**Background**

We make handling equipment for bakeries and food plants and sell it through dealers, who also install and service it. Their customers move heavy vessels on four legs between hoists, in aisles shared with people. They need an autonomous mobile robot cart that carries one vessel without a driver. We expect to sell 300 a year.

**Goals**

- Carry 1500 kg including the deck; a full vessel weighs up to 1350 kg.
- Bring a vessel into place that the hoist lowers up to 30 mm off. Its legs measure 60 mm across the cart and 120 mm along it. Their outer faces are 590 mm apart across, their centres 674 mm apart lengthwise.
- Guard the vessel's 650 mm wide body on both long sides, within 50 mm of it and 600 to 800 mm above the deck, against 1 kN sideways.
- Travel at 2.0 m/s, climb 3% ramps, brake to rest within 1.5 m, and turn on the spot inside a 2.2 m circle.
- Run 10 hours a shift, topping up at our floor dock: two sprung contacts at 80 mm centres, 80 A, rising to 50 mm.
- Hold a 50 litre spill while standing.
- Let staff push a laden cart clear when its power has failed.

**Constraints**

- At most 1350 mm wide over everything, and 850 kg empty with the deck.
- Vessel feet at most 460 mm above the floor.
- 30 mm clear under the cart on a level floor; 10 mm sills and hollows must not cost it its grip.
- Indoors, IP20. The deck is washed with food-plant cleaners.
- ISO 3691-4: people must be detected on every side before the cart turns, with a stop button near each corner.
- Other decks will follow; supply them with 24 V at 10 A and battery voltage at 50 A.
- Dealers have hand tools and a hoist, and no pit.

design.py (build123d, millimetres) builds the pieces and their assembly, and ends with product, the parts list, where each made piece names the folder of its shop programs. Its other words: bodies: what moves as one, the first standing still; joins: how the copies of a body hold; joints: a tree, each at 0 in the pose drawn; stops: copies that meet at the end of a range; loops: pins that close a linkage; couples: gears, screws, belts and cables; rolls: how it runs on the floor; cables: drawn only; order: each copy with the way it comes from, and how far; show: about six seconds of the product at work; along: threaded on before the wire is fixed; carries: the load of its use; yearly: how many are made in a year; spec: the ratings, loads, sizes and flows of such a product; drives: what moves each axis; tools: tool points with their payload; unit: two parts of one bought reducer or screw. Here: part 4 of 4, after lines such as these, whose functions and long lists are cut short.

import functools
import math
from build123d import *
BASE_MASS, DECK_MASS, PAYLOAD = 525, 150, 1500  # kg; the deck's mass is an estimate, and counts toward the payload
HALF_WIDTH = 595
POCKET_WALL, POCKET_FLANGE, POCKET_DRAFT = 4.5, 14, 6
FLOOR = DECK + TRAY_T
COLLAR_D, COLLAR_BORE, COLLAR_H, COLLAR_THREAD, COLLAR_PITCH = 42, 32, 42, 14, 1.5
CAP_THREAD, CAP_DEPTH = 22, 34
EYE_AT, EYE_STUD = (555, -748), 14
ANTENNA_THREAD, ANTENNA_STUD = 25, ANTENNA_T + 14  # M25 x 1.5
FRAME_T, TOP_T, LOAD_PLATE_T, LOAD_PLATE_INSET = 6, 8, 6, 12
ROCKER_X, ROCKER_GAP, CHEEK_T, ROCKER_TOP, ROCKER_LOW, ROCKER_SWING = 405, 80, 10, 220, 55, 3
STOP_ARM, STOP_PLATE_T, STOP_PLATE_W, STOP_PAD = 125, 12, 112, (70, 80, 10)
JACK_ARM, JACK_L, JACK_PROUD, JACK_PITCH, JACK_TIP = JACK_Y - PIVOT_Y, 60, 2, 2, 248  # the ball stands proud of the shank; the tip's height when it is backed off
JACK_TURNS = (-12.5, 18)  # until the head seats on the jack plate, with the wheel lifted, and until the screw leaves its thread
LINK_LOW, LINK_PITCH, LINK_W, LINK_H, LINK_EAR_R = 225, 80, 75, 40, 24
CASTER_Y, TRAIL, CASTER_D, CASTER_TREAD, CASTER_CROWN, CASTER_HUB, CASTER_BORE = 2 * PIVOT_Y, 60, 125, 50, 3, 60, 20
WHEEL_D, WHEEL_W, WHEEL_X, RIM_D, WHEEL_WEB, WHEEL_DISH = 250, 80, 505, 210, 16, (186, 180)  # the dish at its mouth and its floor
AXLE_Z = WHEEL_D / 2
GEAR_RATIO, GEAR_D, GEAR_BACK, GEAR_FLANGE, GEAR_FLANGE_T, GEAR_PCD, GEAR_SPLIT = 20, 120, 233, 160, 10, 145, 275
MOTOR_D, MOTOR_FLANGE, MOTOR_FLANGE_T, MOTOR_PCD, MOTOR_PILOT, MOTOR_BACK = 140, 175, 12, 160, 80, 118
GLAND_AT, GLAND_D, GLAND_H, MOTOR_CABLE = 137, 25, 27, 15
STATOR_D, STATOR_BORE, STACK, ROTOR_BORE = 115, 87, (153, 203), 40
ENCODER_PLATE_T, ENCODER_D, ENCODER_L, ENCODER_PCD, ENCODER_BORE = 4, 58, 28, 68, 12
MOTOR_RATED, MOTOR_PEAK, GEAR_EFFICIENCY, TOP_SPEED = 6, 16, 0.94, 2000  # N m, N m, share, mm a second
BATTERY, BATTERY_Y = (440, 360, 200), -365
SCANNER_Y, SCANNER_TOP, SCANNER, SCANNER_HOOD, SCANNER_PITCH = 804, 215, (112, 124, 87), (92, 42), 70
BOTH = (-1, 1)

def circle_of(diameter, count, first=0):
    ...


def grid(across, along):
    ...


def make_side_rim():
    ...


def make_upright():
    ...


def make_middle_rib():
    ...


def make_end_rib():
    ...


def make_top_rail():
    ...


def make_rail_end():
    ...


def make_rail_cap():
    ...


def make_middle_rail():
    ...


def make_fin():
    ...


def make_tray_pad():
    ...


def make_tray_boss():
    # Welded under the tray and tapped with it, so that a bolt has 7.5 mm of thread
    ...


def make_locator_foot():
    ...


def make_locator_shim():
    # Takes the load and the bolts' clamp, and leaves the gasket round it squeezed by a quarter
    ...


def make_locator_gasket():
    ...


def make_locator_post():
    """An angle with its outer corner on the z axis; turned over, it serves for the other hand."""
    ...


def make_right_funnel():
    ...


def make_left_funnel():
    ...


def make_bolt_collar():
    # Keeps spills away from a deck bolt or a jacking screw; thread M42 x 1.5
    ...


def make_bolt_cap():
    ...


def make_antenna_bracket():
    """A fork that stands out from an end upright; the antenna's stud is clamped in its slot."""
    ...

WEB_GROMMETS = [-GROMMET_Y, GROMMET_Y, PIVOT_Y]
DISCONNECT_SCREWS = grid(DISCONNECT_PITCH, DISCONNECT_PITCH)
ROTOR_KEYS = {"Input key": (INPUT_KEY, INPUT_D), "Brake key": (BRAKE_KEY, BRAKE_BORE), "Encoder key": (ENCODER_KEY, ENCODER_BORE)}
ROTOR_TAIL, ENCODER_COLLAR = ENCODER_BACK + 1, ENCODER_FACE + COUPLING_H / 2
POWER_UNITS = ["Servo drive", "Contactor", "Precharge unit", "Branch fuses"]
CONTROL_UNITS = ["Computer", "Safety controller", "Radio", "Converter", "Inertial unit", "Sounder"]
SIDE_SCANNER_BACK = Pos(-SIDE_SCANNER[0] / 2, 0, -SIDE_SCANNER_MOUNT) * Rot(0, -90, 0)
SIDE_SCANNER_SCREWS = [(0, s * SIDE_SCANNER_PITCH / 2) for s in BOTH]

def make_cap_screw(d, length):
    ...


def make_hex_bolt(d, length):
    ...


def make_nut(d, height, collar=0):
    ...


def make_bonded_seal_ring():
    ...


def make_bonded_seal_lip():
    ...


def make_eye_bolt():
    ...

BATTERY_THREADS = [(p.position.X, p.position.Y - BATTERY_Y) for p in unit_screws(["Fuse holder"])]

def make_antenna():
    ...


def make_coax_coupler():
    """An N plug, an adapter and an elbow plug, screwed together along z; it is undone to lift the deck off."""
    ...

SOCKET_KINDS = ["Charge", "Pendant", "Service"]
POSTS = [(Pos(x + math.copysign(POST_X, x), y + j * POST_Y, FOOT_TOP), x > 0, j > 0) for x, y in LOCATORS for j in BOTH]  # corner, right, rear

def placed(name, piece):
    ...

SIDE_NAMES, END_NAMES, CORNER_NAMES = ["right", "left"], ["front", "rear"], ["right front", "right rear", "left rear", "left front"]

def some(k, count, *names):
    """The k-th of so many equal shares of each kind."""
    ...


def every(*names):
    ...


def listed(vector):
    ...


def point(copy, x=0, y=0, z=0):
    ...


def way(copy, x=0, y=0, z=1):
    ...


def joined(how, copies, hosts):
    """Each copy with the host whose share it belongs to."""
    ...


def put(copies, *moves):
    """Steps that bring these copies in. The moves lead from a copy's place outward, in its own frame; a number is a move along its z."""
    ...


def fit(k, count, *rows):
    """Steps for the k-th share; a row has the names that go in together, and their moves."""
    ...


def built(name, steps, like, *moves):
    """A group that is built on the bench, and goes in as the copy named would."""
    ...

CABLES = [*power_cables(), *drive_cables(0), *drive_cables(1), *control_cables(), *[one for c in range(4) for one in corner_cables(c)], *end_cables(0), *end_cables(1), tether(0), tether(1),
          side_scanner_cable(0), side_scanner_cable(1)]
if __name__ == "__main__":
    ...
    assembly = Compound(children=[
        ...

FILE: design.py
        *placed("Side rim", make_side_rim()),  # Side rim
        *placed("Upright", make_upright()),  # Upright
        *placed("Middle rib", make_middle_rib()),  # Middle rib
        *placed("End rib", make_end_rib()),  # End rib
        *placed("Top rail", make_top_rail()),  # Top rail
        *placed("Rail end", make_rail_end()),  # Rail end
        *placed("Rail cap", make_rail_cap()),  # Rail cap
        *placed("Middle rail", make_middle_rail()),  # Middle rail
        *placed("Fin", make_fin()),  # Fin
        *placed("Tray pad", make_tray_pad()),  # Tray pad
        *placed("Bolt collar", make_bolt_collar()),  # Bolt collar
        *placed("Deck screw", make_cap_screw(16, 40)),  # Deck screw
        *placed("Bolt cap", make_bolt_cap()),  # Bolt cap
        *placed("Tray boss", make_tray_boss()),  # Tray boss
        *placed("Locator gasket", make_locator_gasket()),  # Locator gasket
        *placed("Locator shim", make_locator_shim()),  # Locator shim
        *placed("Bonded seal ring", make_bonded_seal_ring()),  # Bonded seal ring
        *placed("Bonded seal lip", make_bonded_seal_lip()),  # Bonded seal lip
        *placed("Locator foot", make_locator_foot()),  # Locator foot
        *placed("Locator post", make_locator_post()),  # Locator post
        *placed("Right funnel", make_right_funnel()),  # Right funnel
        *placed("Left funnel", make_left_funnel()),  # Left funnel
        *placed("Locator bolt", make_hex_bolt(6, 16)),  # Locator bolt
        *placed("Eye bolt", make_eye_bolt()),  # Eye bolt
        *placed("Eye nut", make_nut(6, 5.2, 1.8)),  # Eye nut
        *placed("Antenna bracket", make_antenna_bracket()),  # Antenna bracket
        *placed("Antenna", make_antenna()),  # Antenna
        *placed("Antenna nut", make_nut(ANTENNA_THREAD, 6)),  # Antenna nut
        *placed("Coax coupler", make_coax_coupler()),  # Coax coupler
    ])


def made(material, finish, *names):
    return {name: {"folder": name.lower().replace(" ", "_"), "material": material, "finish": finish} for name in names}


def standard(size, *names, finish="zinc steel"):
    return {name: {"bought": size, "finish": finish} for name in names}


def thread(male, d, pitch, low, high, places=((0, 0),)):
    return [{"male": male, "d": d, "pitch": pitch, "from": [x, y, low], "to": [x, y, high]} for x, y in places]


def unit(what, *parts):
    """The pieces of one bought unit: name, material, finish, grams, and threads if it has any."""
    return {name: {"bought": what, "material": material, "finish": finish, "grams": grams, **({"threads": threads[0]} if threads else {})} for name, material, finish, grams, *threads in parts}


STEEL, STAINLESS, BEARING_STEEL, ALUMINIUM = "structural steel S355", "stainless steel 304", "bearing steel 100Cr6", "aluminium 5052-H32"
BLACK, BRIGHT, PLASTIC = "#17181a paint", "stainless steel", "#17181a plastic"
BARREL_THREAD, RING_THREAD = thread(True, 22, 1.5, -13, -0.5), thread(False, 22, 1.5, -13, -POCKET_WALL)
SIDE_SCANNER_THREADS = [hole | {end: listed((SIDE_SCANNER_BACK * Pos(*hole[end])).position) for end in ("from", "to")} for hole in thread(False, 5, 0.8, -10, 0, SIDE_SCANNER_SCREWS)]

PIECES = {
    **made(STEEL, BLACK, "Top plate", "Web", "Tunnel bulkhead", "End bulkhead", "Belly", "Rear belly", "Wheel well", "Toe plate", "Caster guard", "Side rail", "End band", "Outrigger", "Stop pad", "Hanger", "Deck boss", "Jack plate",
           "Cover lug", "Switch plate", "Mounting block", "Drive cheek", "Idler cheek", "Pivot hub", "Spindle sleeve", "Stop plate", "Caster plate", "Scanner bracket"),
    **made(STEEL, "zinc steel", "Keeper", "Link", "Swivel housing", "Kingpin", "Caster leg", "End shield", "Encoder plate"),
    **made("alloy steel 42CrMo4", "steel", "Pivot pin", "Link pin", "Caster axle", "Axle", "Rotor shaft"),
    **made("ductile iron", "grey paint", "Wheel hub", "Spindle housing"),
    **made("rubber PU", "#2a2a2a rubber", "Tyre"),
    **made("aluminium 6061-T6", "aluminium", "Motor housing", "Load plate", "Power panel", "Control panel"),
    **made(ALUMINIUM, BLACK, "Side cover"),
    **made("ABS", PLASTIC, "End cover", "Right cover block", "Left cover block", "Right cover strut", "Left cover strut", "Stop pocket", "Control pocket", "Switch pocket"),
    **made("acrylic", "#d9dcd8 plastic", "End diffuser", "Side diffuser"),
    **made("acetal (POM)", PLASTIC, "Contact block"),
    **made("copper", "nickel", "Charge contact", "Contact post"),
    **made("FR4", "green", "Interface board"),
    # The deck's large plates have their free edges ground and the small ones are tumbled; the bead-blasting of the welded deck before it is passivated is left out
    **made(STAINLESS, BRIGHT, "Tray floor", "End rim", "Side rim", "Upright", "Middle rib", "End rib", "Top rail", "Rail end", "Rail cap", "Middle rail", "Fin", "Tray pad", "Bolt collar", "Bolt cap",
           "Tray boss", "Locator shim", "Locator foot", "Locator post", "Right funnel", "Left funnel", "Antenna bracket"),
    **made("silicone", "#a4402c rubber", "Locator gasket"),
    **made(STEEL, BLACK, "Side scanner bracket"),
    # Screws of the running gear are class 10.9, and all steel screws go in with medium threadlocker; the deck's are A2-70, with food-grade paste
    **standard("ISO4762 M3x4", "Encoder screw"),
    **standard("ISO4762 M3x16", "Board screw"),
    **standard("ISO4762 M4x10", "Power unit screw", "Control unit screw", "Fuse screw", "Socket screw"),
    **standard("ISO4762 M4x30", "Fan screw"),
    **standard("ISO4762 M5x12", "Scanner screw", "Side scanner screw with thread lock"),
    **standard("ISO4762 M6x12", "Bracket screw", "Side bracket screw with thread lock"),
    **standard("ISO4762 M6x20", "End cover screw"),
    **standard("ISO7380 M6x20", "Block screw"),
    **standard("ISO4762 M6x35", "Keeper bolt"),
    **standard("ISO4762 M6x60", "Brake screw"),
    **standard("ISO4762 M8x20", "Gearbox screw", "Panel screw"),
    **standard("ISO4762 M8x25", "Motor screw"),
    **standard("ISO4762 M10x30", "Caster screw", "Wheel screw"),
    **standard("ISO4762 M16x40", "Deck screw", finish=BRIGHT),
    **standard("ISO10642 M5x16", "Disconnect screw"),
    **standard("ISO10642 M5x25", "Shield screw"),
    **standard("ISO10642 M6x16", "Load plate screw"),
    **standard("ISO10642 M8x50", "Contact screw"),
    **standard("ISO10642 M10x25", "Spindle screw"),
    **standard("ISO7380 M6x10", "Side cover screw", finish="blackened steel"),
    **standard("ISO4017 M6x16", "Locator bolt", finish=BRIGHT),
    **standard("ISO4026 M4x5", "Encoder set screw", finish="blackened steel"),
    **standard("ISO7040 M6", "Eye nut", finish=BRIGHT),
    **standard("ISO7040 M8", "Contact nut"),
    **standard("ISO7040 M16", "Caster nut"),
    **standard("ISO7040 M20", "Kingpin nut"),
    **standard("ISO7089 M16", "Caster washer"),
    **standard("ISO2338 6x20", "Bracket dowel", finish="steel"),
    **standard("INSERT M6x12", "Cover insert", finish="brass"),
    **standard("BEARING 6205", "Motor bearing inner", "Motor bearing outer", finish="steel"),
    **unit("taper roller bearing 32008, 40 x 68 x 19", ("Axle cup", BEARING_STEEL, "steel", 89), ("Axle cone", BEARING_STEEL, "steel", 181)),
    **unit("taper roller bearing 32006, 30 x 55 x 17", ("Swivel cup", BEARING_STEEL, "steel", 57), ("Swivel cone", BEARING_STEEL, "steel", 113)),
    **unit("flanged composite bush 30 x 34 x 26, flange 42", ("Pivot bush", "mild steel strip with sintered bronze and PTFE lining", "steel", 46)),
    **unit("flanged composite bush 20 x 23 x 21.5, flange 30", ("Link bush", "mild steel strip with sintered bronze and PTFE lining", "steel", 19)),
    **unit("rotary shaft seal 50 x 72 x 8, type A, nbr", ("Axle seal", "rubber", "black rubber", 37)),
    **unit("rotary shaft seal 40 x 55 x 7, type A, nbr", ("Swivel seal", "rubber", "black rubber", 17)),
    **unit("slotted bearing nut GUK M40 x 1.5, with nylon locking ring", ("Axle nut", "steel", "zinc steel", 85, thread(False, 40, 1.5, -12, 0))),
    **unit("wave spring washer for bearing 6205, 51.6 x 43.5 x 0.6, 100 N", ("Wave washer", "spring steel", "steel", 2.85)),
    **unit("shaft circlip DIN 471 20 x 1.2, groove 19 x 1.3", ("Circlip", "spring steel", "blackened steel", 1.3)),
    **unit("parallel key DIN6885 A 10 x 8 x 50, steel C45", ("Axle key", "steel C45", "steel", 30)),
    **unit("parallel key DIN6885 A 6 x 6 x 25, steel C45", ("Input key", "steel C45", "steel", 7)),
    **unit("parallel key DIN6885 A 6 x 6 x 14, steel C45", ("Brake key", "steel C45", "steel", 4)),
    **unit("parallel key DIN6885 A 4 x 4 x 16, steel C45", ("Encoder key", "steel C45", "steel", 2)),
    **unit("ball-ended thrust screw M16 x 60, socket head for a 14 key, flat-faced swivel ball 2 proud, greased, with a locking patch", ("Jacking screw", "bolt steel 23MnB4", "blackened steel", 130, thread(True, 16, JACK_PITCH, -JACK_L, 0)),
           ("Jack ball", BEARING_STEEL, "steel", 6)),
    **unit("polyurethane buffer 63 x 15, 90 Shore A, 20 kN, with M10 stud", ("Buffer foot", "steel", "zinc steel", 56, thread(True, 10, 1.5, -STOP_PLATE_T, 0)), ("Buffer pad", "rubber", "#c9a227 rubber", 46)),
    **unit("caster wheel, crowned polyurethane on iron, 125 by 50, with two 6204 bearings, 500 kg", ("Caster wheel centre", "cast iron", "#2b2b2b paint", 1325), ("Caster wheel tread", "polyurethane", "#2a2a2a rubber", 192),
           ("Caster wheel bearings", BEARING_STEEL, "steel", 246)),
    **unit("planetary gearbox 120, two stages, 20:1, 260 N m rated, 520 N m in an emergency stop, keyed hollow output 35", ("Gearbox case", "steel", "#30343a paint", 6900, thread(False, 8, 1.25, GEAR_BACK, GEAR_BACK + 16, circle_of(MOTOR_PCD, 4, 45))),
           ("Gearbox output", "steel", "steel", 900), ("Gearbox input", "steel", "steel", 210)),
    **unit("frameless brushless servo motor 115 x 50, bore 40, 48 V, 6 N m, 16 N m peak, 3100 rpm, Hall sensors and thermistor", ("Stator stack", "electrical steel", "steel", 1650),
           ("Stator winding", "copper", "copper", 150), ("Rotor", "steel with magnets", "nickel", 1700)),
    **unit("brass cable gland M25 x 1.5, cable 10 to 17 mm", ("Motor gland", "brass", "nickel", 75, thread(True, GLAND_D, 1.5, -8, 0))),
    **unit("fail-safe motor brake, spring-applied, 16 N m, 24 V 30 W, with release switch, bore 20", ("Brake body", "mild steel S235", "zinc steel", 2344), ("Brake disc", "steel hub, aluminium disc with linings", "blackened steel", 255)),
    **unit("hollow-shaft safety encoder 58, bore 12, with keyway and spring stator coupling, two channels, 24 V", ("Encoder body", "aluminium", "#20508c paint", 220), ("Encoder coupling", "spring steel", "steel", 6),
           ("Encoder hub", "stainless steel", "steel", 60, [{"male": False, "d": 4, "pitch": 0.7, "from": [0, -ENCODER_BORE / 2, ENCODER_COLLAR], "to": [0, -12, ENCODER_COLLAR]}])),
    **unit("lithium iron phosphate battery 52.8 V 80 Ah, with management, protection, thermistors and switched, fused charge ports", ("Battery", "steel", "#3d4a57 paint", 65000, thread(False, 4, 0.7, BATTERY[2] - 10, BATTERY[2], BATTERY_THREADS))),
    **unit("servo drive 48 V, 60 A, 140 A peak, with an 80 A input fuse, safe stop 1 and safe torque off", ("Servo drive", "aluminium", "#24282c paint", 1100)),
    **unit("contactor 200 A DC, 400 A for a minute, coil 24 V 6 W, with mirror contact and terminal covers", ("Contactor", "PA6-GF30", "grey plastic", 520)),
    **unit("precharge unit: pulse-rated resistor 22 ohm and force-guided relay, coil 24 V 1 W", ("Precharge unit", "aluminium", "#b89a3c paint", 150)),
    **unit("fuse holder with cover and fuse 200 A 80 V", ("Fuse holder", "PA6-GF30", "#b5251c plastic", 190)),
    **unit("fuse block with cover, three ways, fuses 20 A, 63 A and 5 A, 80 V", ("Branch fuses", "PA6-GF30", "#b5251c plastic", 130)),
    **unit("fanless vehicle computer 24 V 60 W, with three Ethernet and three CAN ports", ("Computer", "aluminium", "#24282c paint", 3200)),
    **unit("safety controller PL e, 24 V 10 W, with speed monitor and five pulse-tested two-pole outputs of 2 A, each with a feedback input, and a second supply input that feeds only itself and the brakes' outputs", ("Safety controller", "PC", "#e3b505 plastic", 950)),
    **unit("radio 2.4 and 5 GHz with Ethernet switch, 24 V 10 W", ("Radio", "aluminium", "aluminium", 520)),
    **unit("DC converter 52.8 V to 24 V 25 A, with fused input and self-resetting electronic fuses on its outputs", ("Converter", "aluminium", "aluminium", 1300)),
    **unit("inertial unit, six axes, 5 V", ("Inertial unit", "aluminium", "#d9641e paint", 55)),
    **unit("sounder 24 V 2 W", ("Sounder", "ABS", PLASTIC, 70)),
    **unit("attachment socket with power contacts for 63 A at 60 V, 24 V contacts for 10 A, and stop channels", ("Attachment socket", "PA6-GF30", "grey plastic", 520)),
    **unit("safety laser scanner 275 degrees, PL d, 24 V 7 W, with range data over Ethernet", ("Scanner body", "aluminium", "#e3b505 paint", 1000, thread(False, 5, 0.8, -10, 0, grid(SCANNER_PITCH, SCANNER_PITCH))), ("Scanner hood", "PC", PLASTIC, 150)),
    **unit("compact safety laser scanner 270 degrees, 80 x 80 x 95, protective field 3 m, PL d, 24 V 6 W", ("Side scanner body", "aluminium", "#e3b505 paint", 520, SIDE_SCANNER_THREADS), ("Side scanner hood", "PC", PLASTIC, 80)),
    **unit("cooling fan 120 mm, 24 V 5 W", ("Fan", "PBT-GF30", PLASTIC, 150)),
    **unit("emergency stop with a 40 mm mushroom, two opening contacts, for a 22 mm hole", ("Stop body", "PA6", "#e3b505 plastic", 14, BARREL_THREAD), ("Stop head", "PA6", "#c0281e plastic", 14),
           ("Stop contacts", "PA6", "grey plastic", 32, RING_THREAD)),
    **unit("flush push button, lit 24 V, one closing contact, for a 22 mm hole", ("Push button", "PA6", "#2456b0 plastic", 16, BARREL_THREAD), ("Button contacts", "PA6", "grey plastic", 30, RING_THREAD)),
    **unit("charging socket 60 V 32 A, two poles and a pilot, bayonet 26, with back shell, for a 22 mm hole", ("Charge socket", "brass", "nickel", 80, BARREL_THREAD), ("Charge shell", "PA6", "grey plastic", 25, RING_THREAD)),
    **unit("signal socket 24 V, eight poles, push-pull 20, with back shell, for a 22 mm hole", ("Pendant socket", "brass", "nickel", 70, BARREL_THREAD), ("Pendant shell", "PA6", "grey plastic", 25, RING_THREAD)),
    **unit("Ethernet socket M12, D-coded, with back shell, for a 22 mm hole", ("Service socket", "brass", "nickel", 65, BARREL_THREAD), ("Service shell", "PA6", "grey plastic", 25, RING_THREAD)),
    **unit("lockable battery disconnect switch 250 A 60 V, 500 A for a minute, 70 x 70, M10 studs", ("Disconnect knob", "PA6", "#c0281e plastic", 35),
           ("Disconnect contacts", "PA6-GF30", PLASTIC, 380, thread(False, 5, 0.8, -FRAME_T - 12, -FRAME_T, DISCONNECT_SCREWS))),
    **unit("addressable RGB light strip, dotless, 24 V 8 W a metre, 20 x 2 in silicone, self-adhesive, cut to 1.43 m", ("End light strip", "silicone", "white plastic", 80)),
    **unit("addressable RGB light strip, dotless, 24 V 8 W a metre, 20 x 2 in silicone, self-adhesive, cut to 1.2 m", ("Side light strip", "silicone", "white plastic", 67)),
    **unit("rubber brush grommet for an 80 mm hole, bore 70, 6 mm plate", ("Grommet", "rubber", "black rubber", 25)),
    **unit("rubber edge profile with a 35 mm brush, for 6 mm plate, cut to length", ("Slot liner", "rubber", "black rubber", 20)),
    **unit("bare ring terminal 25 mm2, M8", ("Cable lug", "copper, tinned", "tin", 6.6)),
    **unit("rubber grommet for a 12 mm hole, bore 4.5, 4 mm plate", ("Coax grommet", "rubber", "black rubber", 1)),
    **unit("bonded seal M6, 6.7 x 11 x 1, nitrile on a stainless ring", ("Bonded seal ring", STAINLESS, BRIGHT, 0.32), ("Bonded seal lip", "rubber", "black rubber", 0.02)),
    **unit("large washer ISO 7093 for M6", ("Block washer", "steel", "zinc steel", 2.8), ("Cover washer", "steel", "zinc steel", 2.8)),
    **unit("large washer ISO 7093 for M20", ("Kingpin washer", "steel", "zinc steel", 78)),
    **unit("round spacer M3 x 10, bore 3.2, outside 6, nylon", ("Board spacer", "PA6", "white plastic", 0.2)),
    **unit("stub antenna 2.4 and 5 GHz, M25 x 1.5 bulkhead stud", ("Antenna", "ABS", PLASTIC, 90, thread(True, ANTENNA_THREAD, 1.5, -ANTENNA_STUD, 0))),
    **unit("lock nut M25 x 1.5, 32 across flats, stainless A2", ("Antenna nut", STAINLESS, BRIGHT, 19, thread(False, ANTENNA_THREAD, 1.5, 0, 6))),
    **unit("coaxial N coupler with its two plugs", ("Coax coupler", "brass", "nickel", 120)),
    **unit("eye bolt M6, stainless A2, for an earthing lead", ("Eye bolt", "stainless steel 304", BRIGHT, 16, thread(True, 6, 1, -EYE_STUD, 0))),
}
PIECES["Circlip"]["flexible"] = PIECES["Encoder coupling"]["flexible"] = PIECES["Wave washer"]["flexible"] = True
PIECES["Bolt collar"]["threads"] = thread(True, COLLAR_D, COLLAR_PITCH, COLLAR_H - COLLAR_THREAD, COLLAR_H)
PIECES["Bolt cap"]["threads"] = thread(False, COLLAR_D, COLLAR_PITCH, 0, CAP_THREAD)

WHEEL_NAMES = [f"{corner} caster wheel {n}" for corner in CORNER_NAMES for n in (1, 2)]
DRIVE_ROCKERS, IDLER_ROCKERS = ([f"{side} {kind} rocker" for side in SIDE_NAMES] for kind in ("drive", "idler"))
ROCKERS = [IDLER_ROCKERS[0], *DRIVE_ROCKERS, IDLER_ROCKERS[1]]
CHEEK_COPIES = [*some(0, 2, "Idler cheek"), *every("Drive cheek"), *some(1, 2, "Idler cheek")]
LINK_EYE_OF = [1, 0, 2, 3]  # the drive rockers have the lower eyes

BODIES, JOINTS, STOPS = {"frame": every("Top plate")}, [], []


def hinge(name, on, copies, **more):
    """A body, and its joint about the z axis of its first copy."""
    BODIES[name] = copies
    JOINTS.append({"name": name, "type": "hinge", "on": on, "moves": name, "at": point(copies[0]), "axis": way(copies[0]), **more})


for c, (corner, rocker) in enumerate(zip(CORNER_NAMES, ROCKERS)):
    beam = some(c, 4, "Pivot hub", "Stop plate", "Caster plate", "Pivot bush", "Buffer foot", "Buffer pad", "Swivel housing", "Swivel cup", "Swivel seal", "Caster screw") + CHEEK_COPIES[2 * c:2 * c + 2]
    beam += some(LINK_EYE_OF[c], 4, "Link pin", "Circlip")
    if rocker in DRIVE_ROCKERS:
        beam += some(c // 2, 2, "Spindle sleeve", "Spindle housing", "Spindle screw", "Axle cup", "Axle seal", "Gearbox case", "Gearbox screw", "Motor housing", "Motor screw", "Motor gland", "Stator stack", "Stator winding",
                     "Motor bearing outer", "Wave washer", "End shield", "Shield screw", "Brake body", "Brake screw", "Encoder plate", "Encoder body", "Encoder coupling", "Encoder screw")
        hinge(rocker, "frame", beam, axis=[-1, 0, 0], range=[-ROCKER_SWING, ROCKER_SWING], holds_by="load")
        STOPS += [{"joint": rocker, "at": s * ROCKER_SWING, "between": [buffer, pad]} for s, buffer, pad in zip((1, -1), some(c, 4, "Buffer pad"), some(c, 4, "Stop pad"))]
    else:
        hinge(rocker, "frame", beam, axis=[1, 0, 0], holds_by="load")
    hinge(f"{corner} swivel", rocker, some(c, 4, "Kingpin", "Swivel cone", "Kingpin washer", "Kingpin nut", "Caster leg", "Caster axle", "Caster wheel bearings", "Caster washer", "Caster nut"), holds_by="load")
for w, wheel in enumerate(WHEEL_NAMES):
    hinge(wheel, f"{CORNER_NAMES[w // 2]} swivel", some(w, 8, "Caster wheel centre", "Caster wheel tread"))
for h, (side, rocker) in enumerate(zip(SIDE_NAMES, DRIVE_ROCKERS)):
    hinge(f"{side} link", rocker, some(h, 2, "Link", "Link bush"))
    hinge(f"{side} wheel", rocker, some(h, 2, "Axle", "Wheel hub", "Tyre", "Wheel screw", "Axle cone", "Axle nut", "Axle key", "Gearbox output"), at=point(f"Axle-{h + 1}", z=WHEEL_X), axis=[-1, 0, 0])
    hinge(f"{side} rotor", rocker, some(h, 2, "Rotor shaft", "Rotor", "Motor bearing inner", "Input key", "Gearbox input", "Brake key", "Brake disc", "Encoder key", "Encoder hub", "Encoder set screw"), at=point(f"Rotor-{h + 1}", z=STACK[0]), axis=[-1, 0, 0])
    hinge(f"{side} jack", "frame", some(h, 2, "Jacking screw"), type="screw", pitch=JACK_PITCH, range=[360 * turns for turns in JACK_TURNS], after={rocker: ROCKER_SWING}, comes_out=True)
    STOPS.append({"joint": f"{side} jack", "at": 360 * JACK_TURNS[0], "between": some(h, 2, "Jacking screw", "Jack plate")})
    hinge(f"{side} jack ball", f"{side} jack", some(h, 2, "Jack ball"), type="ball", range=[-9, 9], slack=True)
    hinge(f"{END_NAMES[h]} coupler", "frame", some(h, 2, "Coax coupler"), slack=True)  # it dangles in the antenna lead

BELLIES = every("Belly", "Rear belly")
CORNER_BELLIES = BELLIES + BELLIES[::-1]
FRAME_WELDS = [("Web", "Top plate"), ("Tunnel bulkhead", "Top plate"), ("End bulkhead", "Top plate"), ("Tunnel bulkhead", "Web"), ("End bulkhead", "Web"), (BELLIES, "Web"), (BELLIES, "Tunnel bulkhead"),
               (BELLIES, "End bulkhead"), ("Toe plate", "End bulkhead"), ("Caster guard", "Toe plate"), ("Side rail", "Top plate"), ("End band", "Top plate"), ("Outrigger", "Top plate"), ("Outrigger", "Web"),
               ("Outrigger", "Side rail"), ("Outrigger", CORNER_BELLIES), ("Stop pad", "Outrigger"), ("Hanger", "Top plate"), (every("Hanger")[1::2], "Web"), ("Deck boss", "Top plate"), ("Jack plate", "Web"),
               ("Jack plate", ["Outrigger-4", "Outrigger-6"]), ("Cover lug", "End bulkhead"), ("Wheel well", "Web"), ("Wheel well", CORNER_BELLIES),
               ("Switch plate", "Top plate"), ("Switch plate", ["Outrigger-8"]), (every("Mounting block")[:4], "Tunnel bulkhead"), (every("Mounting block")[4:], BELLIES),
               (every("Tunnel bulkhead", "End bulkhead", "Belly", "Rear belly")[0::2], ["Web-2"]), (every("Tunnel bulkhead", "End bulkhead", "Belly", "Rear belly")[1::2], ["Web-1"]),
               *[(every("Hanger")[k::2], every("Outrigger")[j::2]) for k in (0, 1) for j in (0, 1)]]
ROCKER_WELDS = [(CHEEK_COPIES, "Pivot hub"), (CHEEK_COPIES, "Stop plate"), (CHEEK_COPIES, "Caster plate"), ("Drive cheek", "Spindle sleeve"), ("Caster leg", "Kingpin")]
FUNNELS = [f"{'Right' if right == rear else 'Left'} funnel-{k // 2 + 1}" for k, (_, right, rear) in enumerate(POSTS)]
DECK_WELDS = [*[(name, "Tray floor") for name in ("End rim", "Side rim", "Upright", "Middle rib", "End rib", "Fin", "Tray pad", "Bolt collar", "Tray boss")], ("Upright", "Side rim"), ("Upright", "Top rail"),
              ("Side rim", "End rim"), ("Side rim", every("End rim")[::-1]), (every("Upright")[1::3], "Middle rib"), (["Upright-1", "Upright-6", "Upright-3", "Upright-4"], "End rib"),
              ("Fin", every("End rim")[::-1]), ("Rail end", "Top rail"), ("Rail cap", "Rail end"), ("Middle rail", every("Upright")[1::3]), ("Middle rail", ["Upright-1", "Upright-3", "Upright-4", "Upright-6"]),
              ("Antenna bracket", ["Upright-6", "Upright-3"]), ("Locator post", "Locator foot"), (FUNNELS, "Locator post")]
COVER_BLOCK_COPIES = [copy for h in (0, 1) for copy in some(h, 2, "Right cover block", "Left cover block")]
OUTER_CHEEKS = [CHEEK_COPIES[2 * c + c % 2] for c in LINK_EYE_OF]
PRESSED = [("Pivot bush", "Pivot hub"), ("Link bush", "Link"), ("Swivel cup", "Swivel housing"), ("Swivel seal", "Swivel housing"), ("Swivel cone", "Kingpin"), ("Axle cup", "Spindle housing"),
           ("Axle seal", "Spindle housing"), ("Axle cone", "Axle"), ("Motor bearing inner", "Rotor shaft"), (every("Motor bearing outer")[1::2], "Motor housing"),
           ("Axle key", "Axle"), *[(key, "Rotor shaft") for key in ROTOR_KEYS], ("Cover insert", COVER_BLOCK_COPIES), ("Link pin", OUTER_CHEEKS), ("Bracket dowel", every("Hanger")[0::4])]
# Retaining compound in the motor, methacrylate on ABS, and clear silicone under the diffusers so that they can grow, and round the strips' leads; the beads are left out
GLUED = [("Stator stack", "Motor housing"), ("Rotor", "Rotor shaft"), (COVER_BLOCK_COPIES, "End cover"), ("Right cover strut", "End cover"), ("Left cover strut", "End cover"),
         ("Stop pocket", "Side cover"), (every("Control pocket", "Switch pocket"), "Side cover"), ("End light strip", "End band"), ("Side light strip", "Side rail"),
         ("End diffuser", "End light strip"), ("Side diffuser", "Side light strip")]
GROMMET_HOSTS = [f"{name}-{h}" for h in (1, 2) for name in ["Tunnel bulkhead"] * 3 + ["End bulkhead"] + ["Web"] * len(WEB_GROMMETS)]
JOINS = [join for how, pairs in (("weld", FRAME_WELDS + ROCKER_WELDS + DECK_WELDS), ("press", PRESSED), ("glue", GLUED), ("snap", [("Grommet", GROMMET_HOSTS), ("Coax grommet", "End band"), ("Slot liner", "Power panel"), ("Circlip", "Link pin")]),
                                 ("overmould", [("Tyre", "Wheel hub")])) for pair in pairs for join in joined(how, *pair)]

BELOW = (0, -400, 0)  # for a plate that stands on edge
LOCATOR_WAY = (25, (-140, 0, 0), 200)


def caster_steps(c):
    fork = fit(c, 4, ("Kingpin",), ("Caster leg", (0, -30, 0)), ("Caster axle", 120), ("Caster wheel centre, Caster wheel tread, Caster wheel bearings", 100), ("Caster washer", 40), ("Caster nut", 40))
    return [*fit(c, 4, ("Swivel housing",), ("Swivel cup, Swivel cone", 40), ("Swivel seal", -20)), *built(f"{CORNER_NAMES[c]} fork", fork, f"Kingpin-{c + 1}", -120), *fit(c, 4, ("Kingpin washer", 40), ("Kingpin nut", 40))]


def rocker_steps(c):
    sleeve = some(c // 2, 2, "Spindle sleeve") if ROCKERS[c] in DRIVE_ROCKERS else []
    return [*fit(c, 4, ("Caster plate",)), *put(CHEEK_COPIES[2 * c:2 * c + 2], (0, 200, 0)), *put(sleeve, 120),
            *fit(c, 4, ("Stop plate", 50), ("Pivot hub", 150), ("Pivot bush", 40), ("Pivot pin", 200), ("Buffer foot, Buffer pad", 30)),
            *built(f"{CORNER_NAMES[c]} caster", caster_steps(c), f"Swivel housing-{c + 1}", -150), *fit(c, 4, ("Caster screw", 120))]


def spindle_steps(h):
    inner, outer = (some(2 * h + k, 4, "Axle cup", "Axle cone") for k in (0, 1))
    return [*fit(h, 2, ("Spindle housing", -200), ("Spindle screw", 70)), *put(outer, 40), *fit(h, 2, ("Axle seal", -20), ("Axle", 200)), *put(inner, 120), *fit(h, 2, ("Axle nut", -100), ("Axle key", 80))]


def motor_steps(h):
    rear, front = (some(2 * h + k, 4, "Motor bearing inner", "Motor bearing outer") for k in (0, 1))
    rotor = [*fit(h, 2, ("Rotor shaft",), ("Rotor", -190)), *put(front, 60)]
    stator = {**fit(h, 2, ("Stator stack", -110))[0], "put": some(h, 2, "Stator stack", "Stator winding")}
    return [*fit(h, 2, ("Motor housing",)), stator, *built(f"{SIDE_NAMES[h]} rotor set", rotor, f"Rotor shaft-{h + 1}", -160), *put(rear, -110),
            *built(f"{SIDE_NAMES[h]} shield set", fit(h, 2, ("End shield",), ("Wave washer", 30)), f"End shield-{h + 1}", -110),  # a dab of grease keeps the washer in its seat
            *fit(h, 2, ("Shield screw", 100), ("Brake key", 80), ("Brake disc, Brake body", -90), ("Encoder plate", -40), ("Brake screw", 90), ("Encoder key", 80),
                 ("Encoder body, Encoder coupling, Encoder hub", -50), ("Encoder screw", 50), ("Encoder set screw", 80), ("Motor gland", 30), ("Input key", 90))]


def suspension_steps(h):
    side, axle = SIDE_NAMES[h], f"Axle-{h + 1}"
    return [*rocker_steps(1 + h), *built(f"{side} link set", fit(h, 2, ("Link",), ("Link bush", 30)), f"Link-{h + 1}", (0, 150, 0)), *put([f"Link pin-{2 * h + 1}"], 120),
            *built(f"{side} idler", rocker_steps(3 * h), f"Link-{h + 1}", (150 * BOTH[h], 0, 0)), *put([f"Link pin-{2 * h + 2}"], 120), *fit(h, 2, ("Circlip", -20)),
            *spindle_steps(h), *fit(h, 2, ("Gearbox case, Gearbox output, Gearbox input", -80), ("Gearbox screw", 130)),
            *built(f"{side} motor", motor_steps(h), axle, -60), *fit(h, 2, ("Motor screw", 220)), *built(f"{side} drive wheel", fit(h, 2, ("Wheel hub",), ("Tyre", 90)), axle, 70), *fit(h, 2, ("Wheel screw", 70))]  # the tyre comes moulded on its hub


def side_scanner_steps(h):
    bench = fit(h, 2, ("Side scanner bracket",), ("Side scanner body, Side scanner hood", (60, 0, 0)), ("Side scanner screw with thread lock", 40))
    return [*fit(h, 2, ("Bracket dowel", 120)), *built(f"{SIDE_NAMES[h]} scanner", bench, f"Side scanner bracket-{h + 1}", (150, 0, 0)), *fit(h, 2, ("Side bracket screw with thread lock", 120))]


def side_cover_steps(h):
    pockets, buttons, sockets = every("Control pocket", "Switch pocket")[2 * h:2 * h + 2], range(1, 4)[2 * h:2 * h + 2], SOCKET_KINDS[2 * h:2 * h + 2]
    fronts = [f"Push button-{n}" for n in buttons] + [f"{kind} socket-1" for kind in sockets]
    backs = [f"Button contacts-{n}" for n in buttons] + [f"{kind} shell-1" for kind in sockets]
    return [*fit(h, 2, ("Side cover",), ("Stop pocket", -40)), *put(pockets, -40), *fit(h, 2, ("Stop body, Stop head", 60), ("Stop contacts", -40)), *put(fronts, 60), *put(backs, -40)]


def deck_steps():
    return [*fit(0, 1, ("Tray floor",), ("End rim", 60), ("Side rim", (0, 60, 0)), ("Upright", (0, 60, 0)), ("Middle rib", (0, 60, 0)), ("End rib", 60), ("Fin", (0, 60, 0)), ("Tray pad", 60), ("Bolt collar", 60), ("Tray boss", -20),
                 ("Top rail", (-80, 80, 0)), ("Rail end", 60), ("Rail cap", 20), ("Middle rail", (100, 0, 0)), ("Antenna bracket", (0, -60, 0)))]


def locator_steps(k):
    posts = some(k, 4, "Locator post")
    return [*fit(k, 4, ("Locator foot",)), {"put": posts, "from": [0, 0, 1], "travel": 30}, *put(FUNNELS[2 * k:2 * k + 2], 30)]


ORDER = [
    *fit(0, 1, ("Top plate",), ("Deck boss", -50), ("Web", BELOW), ("Tunnel bulkhead", BELOW), ("End bulkhead", BELOW), ("Outrigger", BELOW), ("Hanger", BELOW), ("Jack plate", (0, 80, 0)), ("Stop pad", -250),
         ("Switch plate", BELOW), ("Cover lug", (0, -60, 0)), ("Wheel well", -150), ("Side rail", 40), ("End band", -400)),
    *put(every("Mounting block")[:4], -250), *put(BELLIES, -40), *put(every("Mounting block")[4:], 400),
    *fit(0, 1, ("Toe plate", (0, -200, 0)), ("Caster guard", (0, -150, 0)), ("Grommet", 30), ("Coax grommet", 30), ("Jacking screw, Jack ball", 160)),
    *[step for h, side in enumerate(SIDE_NAMES) for step in built(f"{side} suspension", suspension_steps(h), "Top plate-1", -400)],
    *fit(0, 1, ("Keeper", 100), ("Keeper bolt", 100), ("Disconnect knob, Disconnect contacts", (0, -150, 0)), ("Disconnect screw", 50)),
    *built("charge contacts", fit(0, 1, ("Contact block",), ("Contact post", 30), ("Charge contact", 20), ("Contact screw", 60)), "Contact block-1", 400),
    *fit(0, 1, ("Block washer", 350), ("Block screw", 350), ("Cable lug", 350), ("Contact nut", 350)),
    *[step for h, end in enumerate(END_NAMES) for step in built(f"{end} scanner", fit(h, 2, ("Scanner bracket",), ("Scanner body, Scanner hood", -30), ("Scanner screw", 100)), f"Scanner bracket-{h + 1}", (0, -200, 0))],
    *fit(0, 1, ("Bracket screw", 200)), *side_scanner_steps(0), *side_scanner_steps(1),
    *built("power set", fit(0, 1, ("Power panel",), ("Slot liner", 30), (", ".join(POWER_UNITS), 60), ("Power unit screw", 80)), "Power panel-1", 160),
    *built("control set", fit(0, 1, ("Control panel",), (", ".join(CONTROL_UNITS), 120), ("Control unit screw", 130), ("Board spacer", 120), ("Interface board", 120), ("Board screw", 120)), "Control panel-1", 350),
    *fit(0, 1, ("Battery", 350), ("Panel screw", 350), ("Fuse holder", 150), ("Fuse screw", 150), ("Fan", 40, (0, -200, 0)), ("Fan screw", 40, (0, -200, 0)), ("Attachment socket", 40, (0, 100, 0)), ("Socket screw", 120, (0, 100, 0)),
         ("End light strip", (0, -320, 0)), ("End diffuser", (0, -320, 0)), ("Side light strip", 20), ("Side diffuser", 20)),
    *[step for h, end in enumerate(END_NAMES) for step in built(f"{end} cover", fit(h, 2, ("End cover",), ("Right cover block, Left cover block, Right cover strut, Left cover strut", (0, 250, 0)), ("Cover insert", 120)), f"End cover-{h + 1}", (0, -320, 0))],
    *fit(0, 1, ("Cover washer", 120), ("End cover screw", 120)),
    *[step for h, side in enumerate(SIDE_NAMES) for step in built(f"{side} cover", side_cover_steps(h), f"Side cover-{h + 1}", (100, 0, 0))],
    *fit(0, 1, ("Side cover screw", 20), ("Load plate", 30), ("Load plate screw", 30)),

    *built("deck", deck_steps(), "Tray floor-1", 60), *fit(0, 1, ("Deck screw", 90), ("Bolt cap", 40), ("Locator shim", 60), ("Locator gasket", 60)),
    *[step for k in range(4) for step in built(f"locator {k + 1}", locator_steps(k), f"Locator foot-{k + 1}", 60)],
    *fit(0, 1, ("Bonded seal ring, Bonded seal lip", *LOCATOR_WAY), ("Locator bolt", *LOCATOR_WAY), ("Eye bolt", 50), ("Eye nut", 15), ("Antenna", 30), ("Antenna nut", 30), ("Coax coupler", 40)),
]

SWIVELS = [f"{corner} swivel" for corner in CORNER_NAMES]
TANGENT = round(math.degrees(math.atan2(CASTER_Y, ROCKER_X)))  # a caster's heading while the vehicle turns on the spot

product = {
    "name": "OTTO 1500 autonomous mobile robot with carrier deck",
    "yearly": 300,
    "pieces": PIECES,
    "bodies": BODIES,
    "joins": JOINS,
    "joints": JOINTS,
    "stops": STOPS,
    "loops": [{"between": [f"{side} link", idler], "at": point(f"Link-{h + 1}", y=LINK_PITCH), "axis": [1, 0, 0]} for h, (side, idler) in enumerate(zip(SIDE_NAMES, IDLER_ROCKERS))],
    "couples": [{"follows": f"{side} rotor", "drive": f"{side} wheel", "ratio": GEAR_RATIO, "between": some(h, 2, "Gearbox input", "Gearbox output"), "unit": True} for h, side in enumerate(SIDE_NAMES)],
    "drives": [{"joint": f"{side} wheel", "by": some(h, 2, "Stator stack", "Rotor"), "rated": round(MOTOR_RATED * GEAR_RATIO * GEAR_EFFICIENCY), "peak": round(MOTOR_PEAK * GEAR_RATIO * GEAR_EFFICIENCY),
                "speed": round(math.degrees(TOP_SPEED / AXLE_Z)), "brake": True} for h, side in enumerate(SIDE_NAMES)],
    "rolls": {"along": [0, 1, 0], "wheels": [[f"{side} wheel", f"Tyre-{h + 1}"] for h, side in enumerate(SIDE_NAMES)] + [[wheel, f"Caster wheel tread-{w + 1}"] for w, wheel in enumerate(WHEEL_NAMES)]},
    "tools": [{"on": "Tray floor-1", "at": [0, 0, FLOOR], "payload_kg": PAYLOAD - DECK_MASS}],
    "carries": [{"on": every("Locator foot"), "newtons": round((PAYLOAD - DECK_MASS) * 9.81)}],
    # Rails
    #   52.8 V traction, 163 A rated with all branches, 333 A for two seconds: battery (80 Ah), 200 A fuse, 250 A disconnect, contactors 1 and 2 of 200 A, by 70 mm2 red cable for 90 C, good for 240 A
    #   from there to each servo drive's 80 A input fuse, and back to the battery: 25 mm2 red and black, 50 A rated, 140 A peak
    #   52.8 V ahead of the contactors, through the branch fuses: converter (20 A fuse, 6 mm cables), attachment socket (63 A fuse, 8 mm cables of 16 mm2), precharge unit (5 A fuse, 4 mm cables)
    #   charging: floor contacts (80 A, 25 mm2 red and black) or the charge socket (30 A, orange, two cores of 4 mm2 and a pilot); the battery's management keeps both dead until a charger is found
    #   24 V, 25 A from the converter's outputs, by grey cables: computer 2.5 A, safety controller 6.5 A with its loads, scanners and the drives' logic, radio 0.5 A, interface board 2.5 A, attachment socket 10 A
    #   5 V: the interface board's regulator for its logic; the computer's port for the inertial unit
    # Loads and inputs
    #   motors, 48 V, 50 A rated, 135 A for two seconds: servo drives 1 and 2, by orange cables with three 10 mm2 phases, Hall and thermistor cores, through a gland at the motor and a plug at the drive
    #   brakes, 1.25 A each, contactor coils, 0.25 A each, and the precharge relay: each on its own output of the safety controller, which switches both poles, by its own black cable;
    #     two further cores bring back the brake's release switch or the mirror contact; without current the brakes close and the contacts open
    #   encoders: each to its servo drive (green); from there a yellow cable takes speed, safe stop 1, safe torque off and the drive's 24 V to the safety controller
    #   end scanners: supply and two-channel field outputs to the safety controller (yellow); range data for mapping, steering and docking to the computer's Ethernet ports (blue)
    #   side scanners, 0.25 A each: supply, choice of field and two-channel field outputs to the safety controller (yellow); the vehicle turns only while the fields of all four scanners are clear
    #   the four stop buttons: the safety controller's two-channel inputs, yellow cables
    #   a scanner or a stop button starts safe stop 1: the drives slow down at 1.5 m/s2 (190 N m a wheel at full load, no skid when empty), then lose their torque, and the brakes close at rest;
    #     a stop button then opens the contactors too; the brakes close on a moving vehicle only if the ramp is missed or the supply fails
    #   push buttons, pendant socket and the attachment's stop channels: safety controller, grey cables; service socket: the radio's switch, grey
    #   hand-held brake release, 24 V 2 Ah, supplied in the box: by the pendant socket to the safety controller's second supply input, 2.9 A; the brakes open only while it is gripped
    #   servo drives and battery: the computer's CAN ports, purple cables; inertial unit, interface board and radio: the computer, grey cables
    #   fans, 0.2 A each: the board's outputs "fan 1" and "fan 2", black cables; sounder: output "sounder", grey; light strips, 0.5 A each: 24 V and data from "light 1" to "light 4", white cables
    #   antennas: the radio, by black coaxial leads through the couplers; the thin steel wires are their tethers
    # All but the red and black power cables carry their own return. Plugs, lugs, sleeves, the ties every 150 mm and 300 mm of slack at the side covers are left out
    "cables": CABLES,
    "order": ORDER,
    "show": [
        {"move": {"roll": 900}, "seconds": 1.5},
        {"move": dict.fromkeys(SWIVELS, 180), "seconds": 0.7},
        {"move": {"roll": 0}, "seconds": 1.5},
        {"move": dict(zip(SWIVELS, (360 - TANGENT, TANGENT, 180 - TANGENT, 180 + TANGENT))), "seconds": 0.7},
        {"move": {"right wheel": 90 * WHEEL_X / AXLE_Z, "left wheel": -90 * WHEEL_X / AXLE_Z}, "seconds": 1.6},
    ],
    "spec": {"grams": 1000 * (BASE_MASS + DECK_MASS), "size": [2 * HALF_WIDTH, None, None], "volts": 52.8, "ip": 20, "run_hours": 10},
}
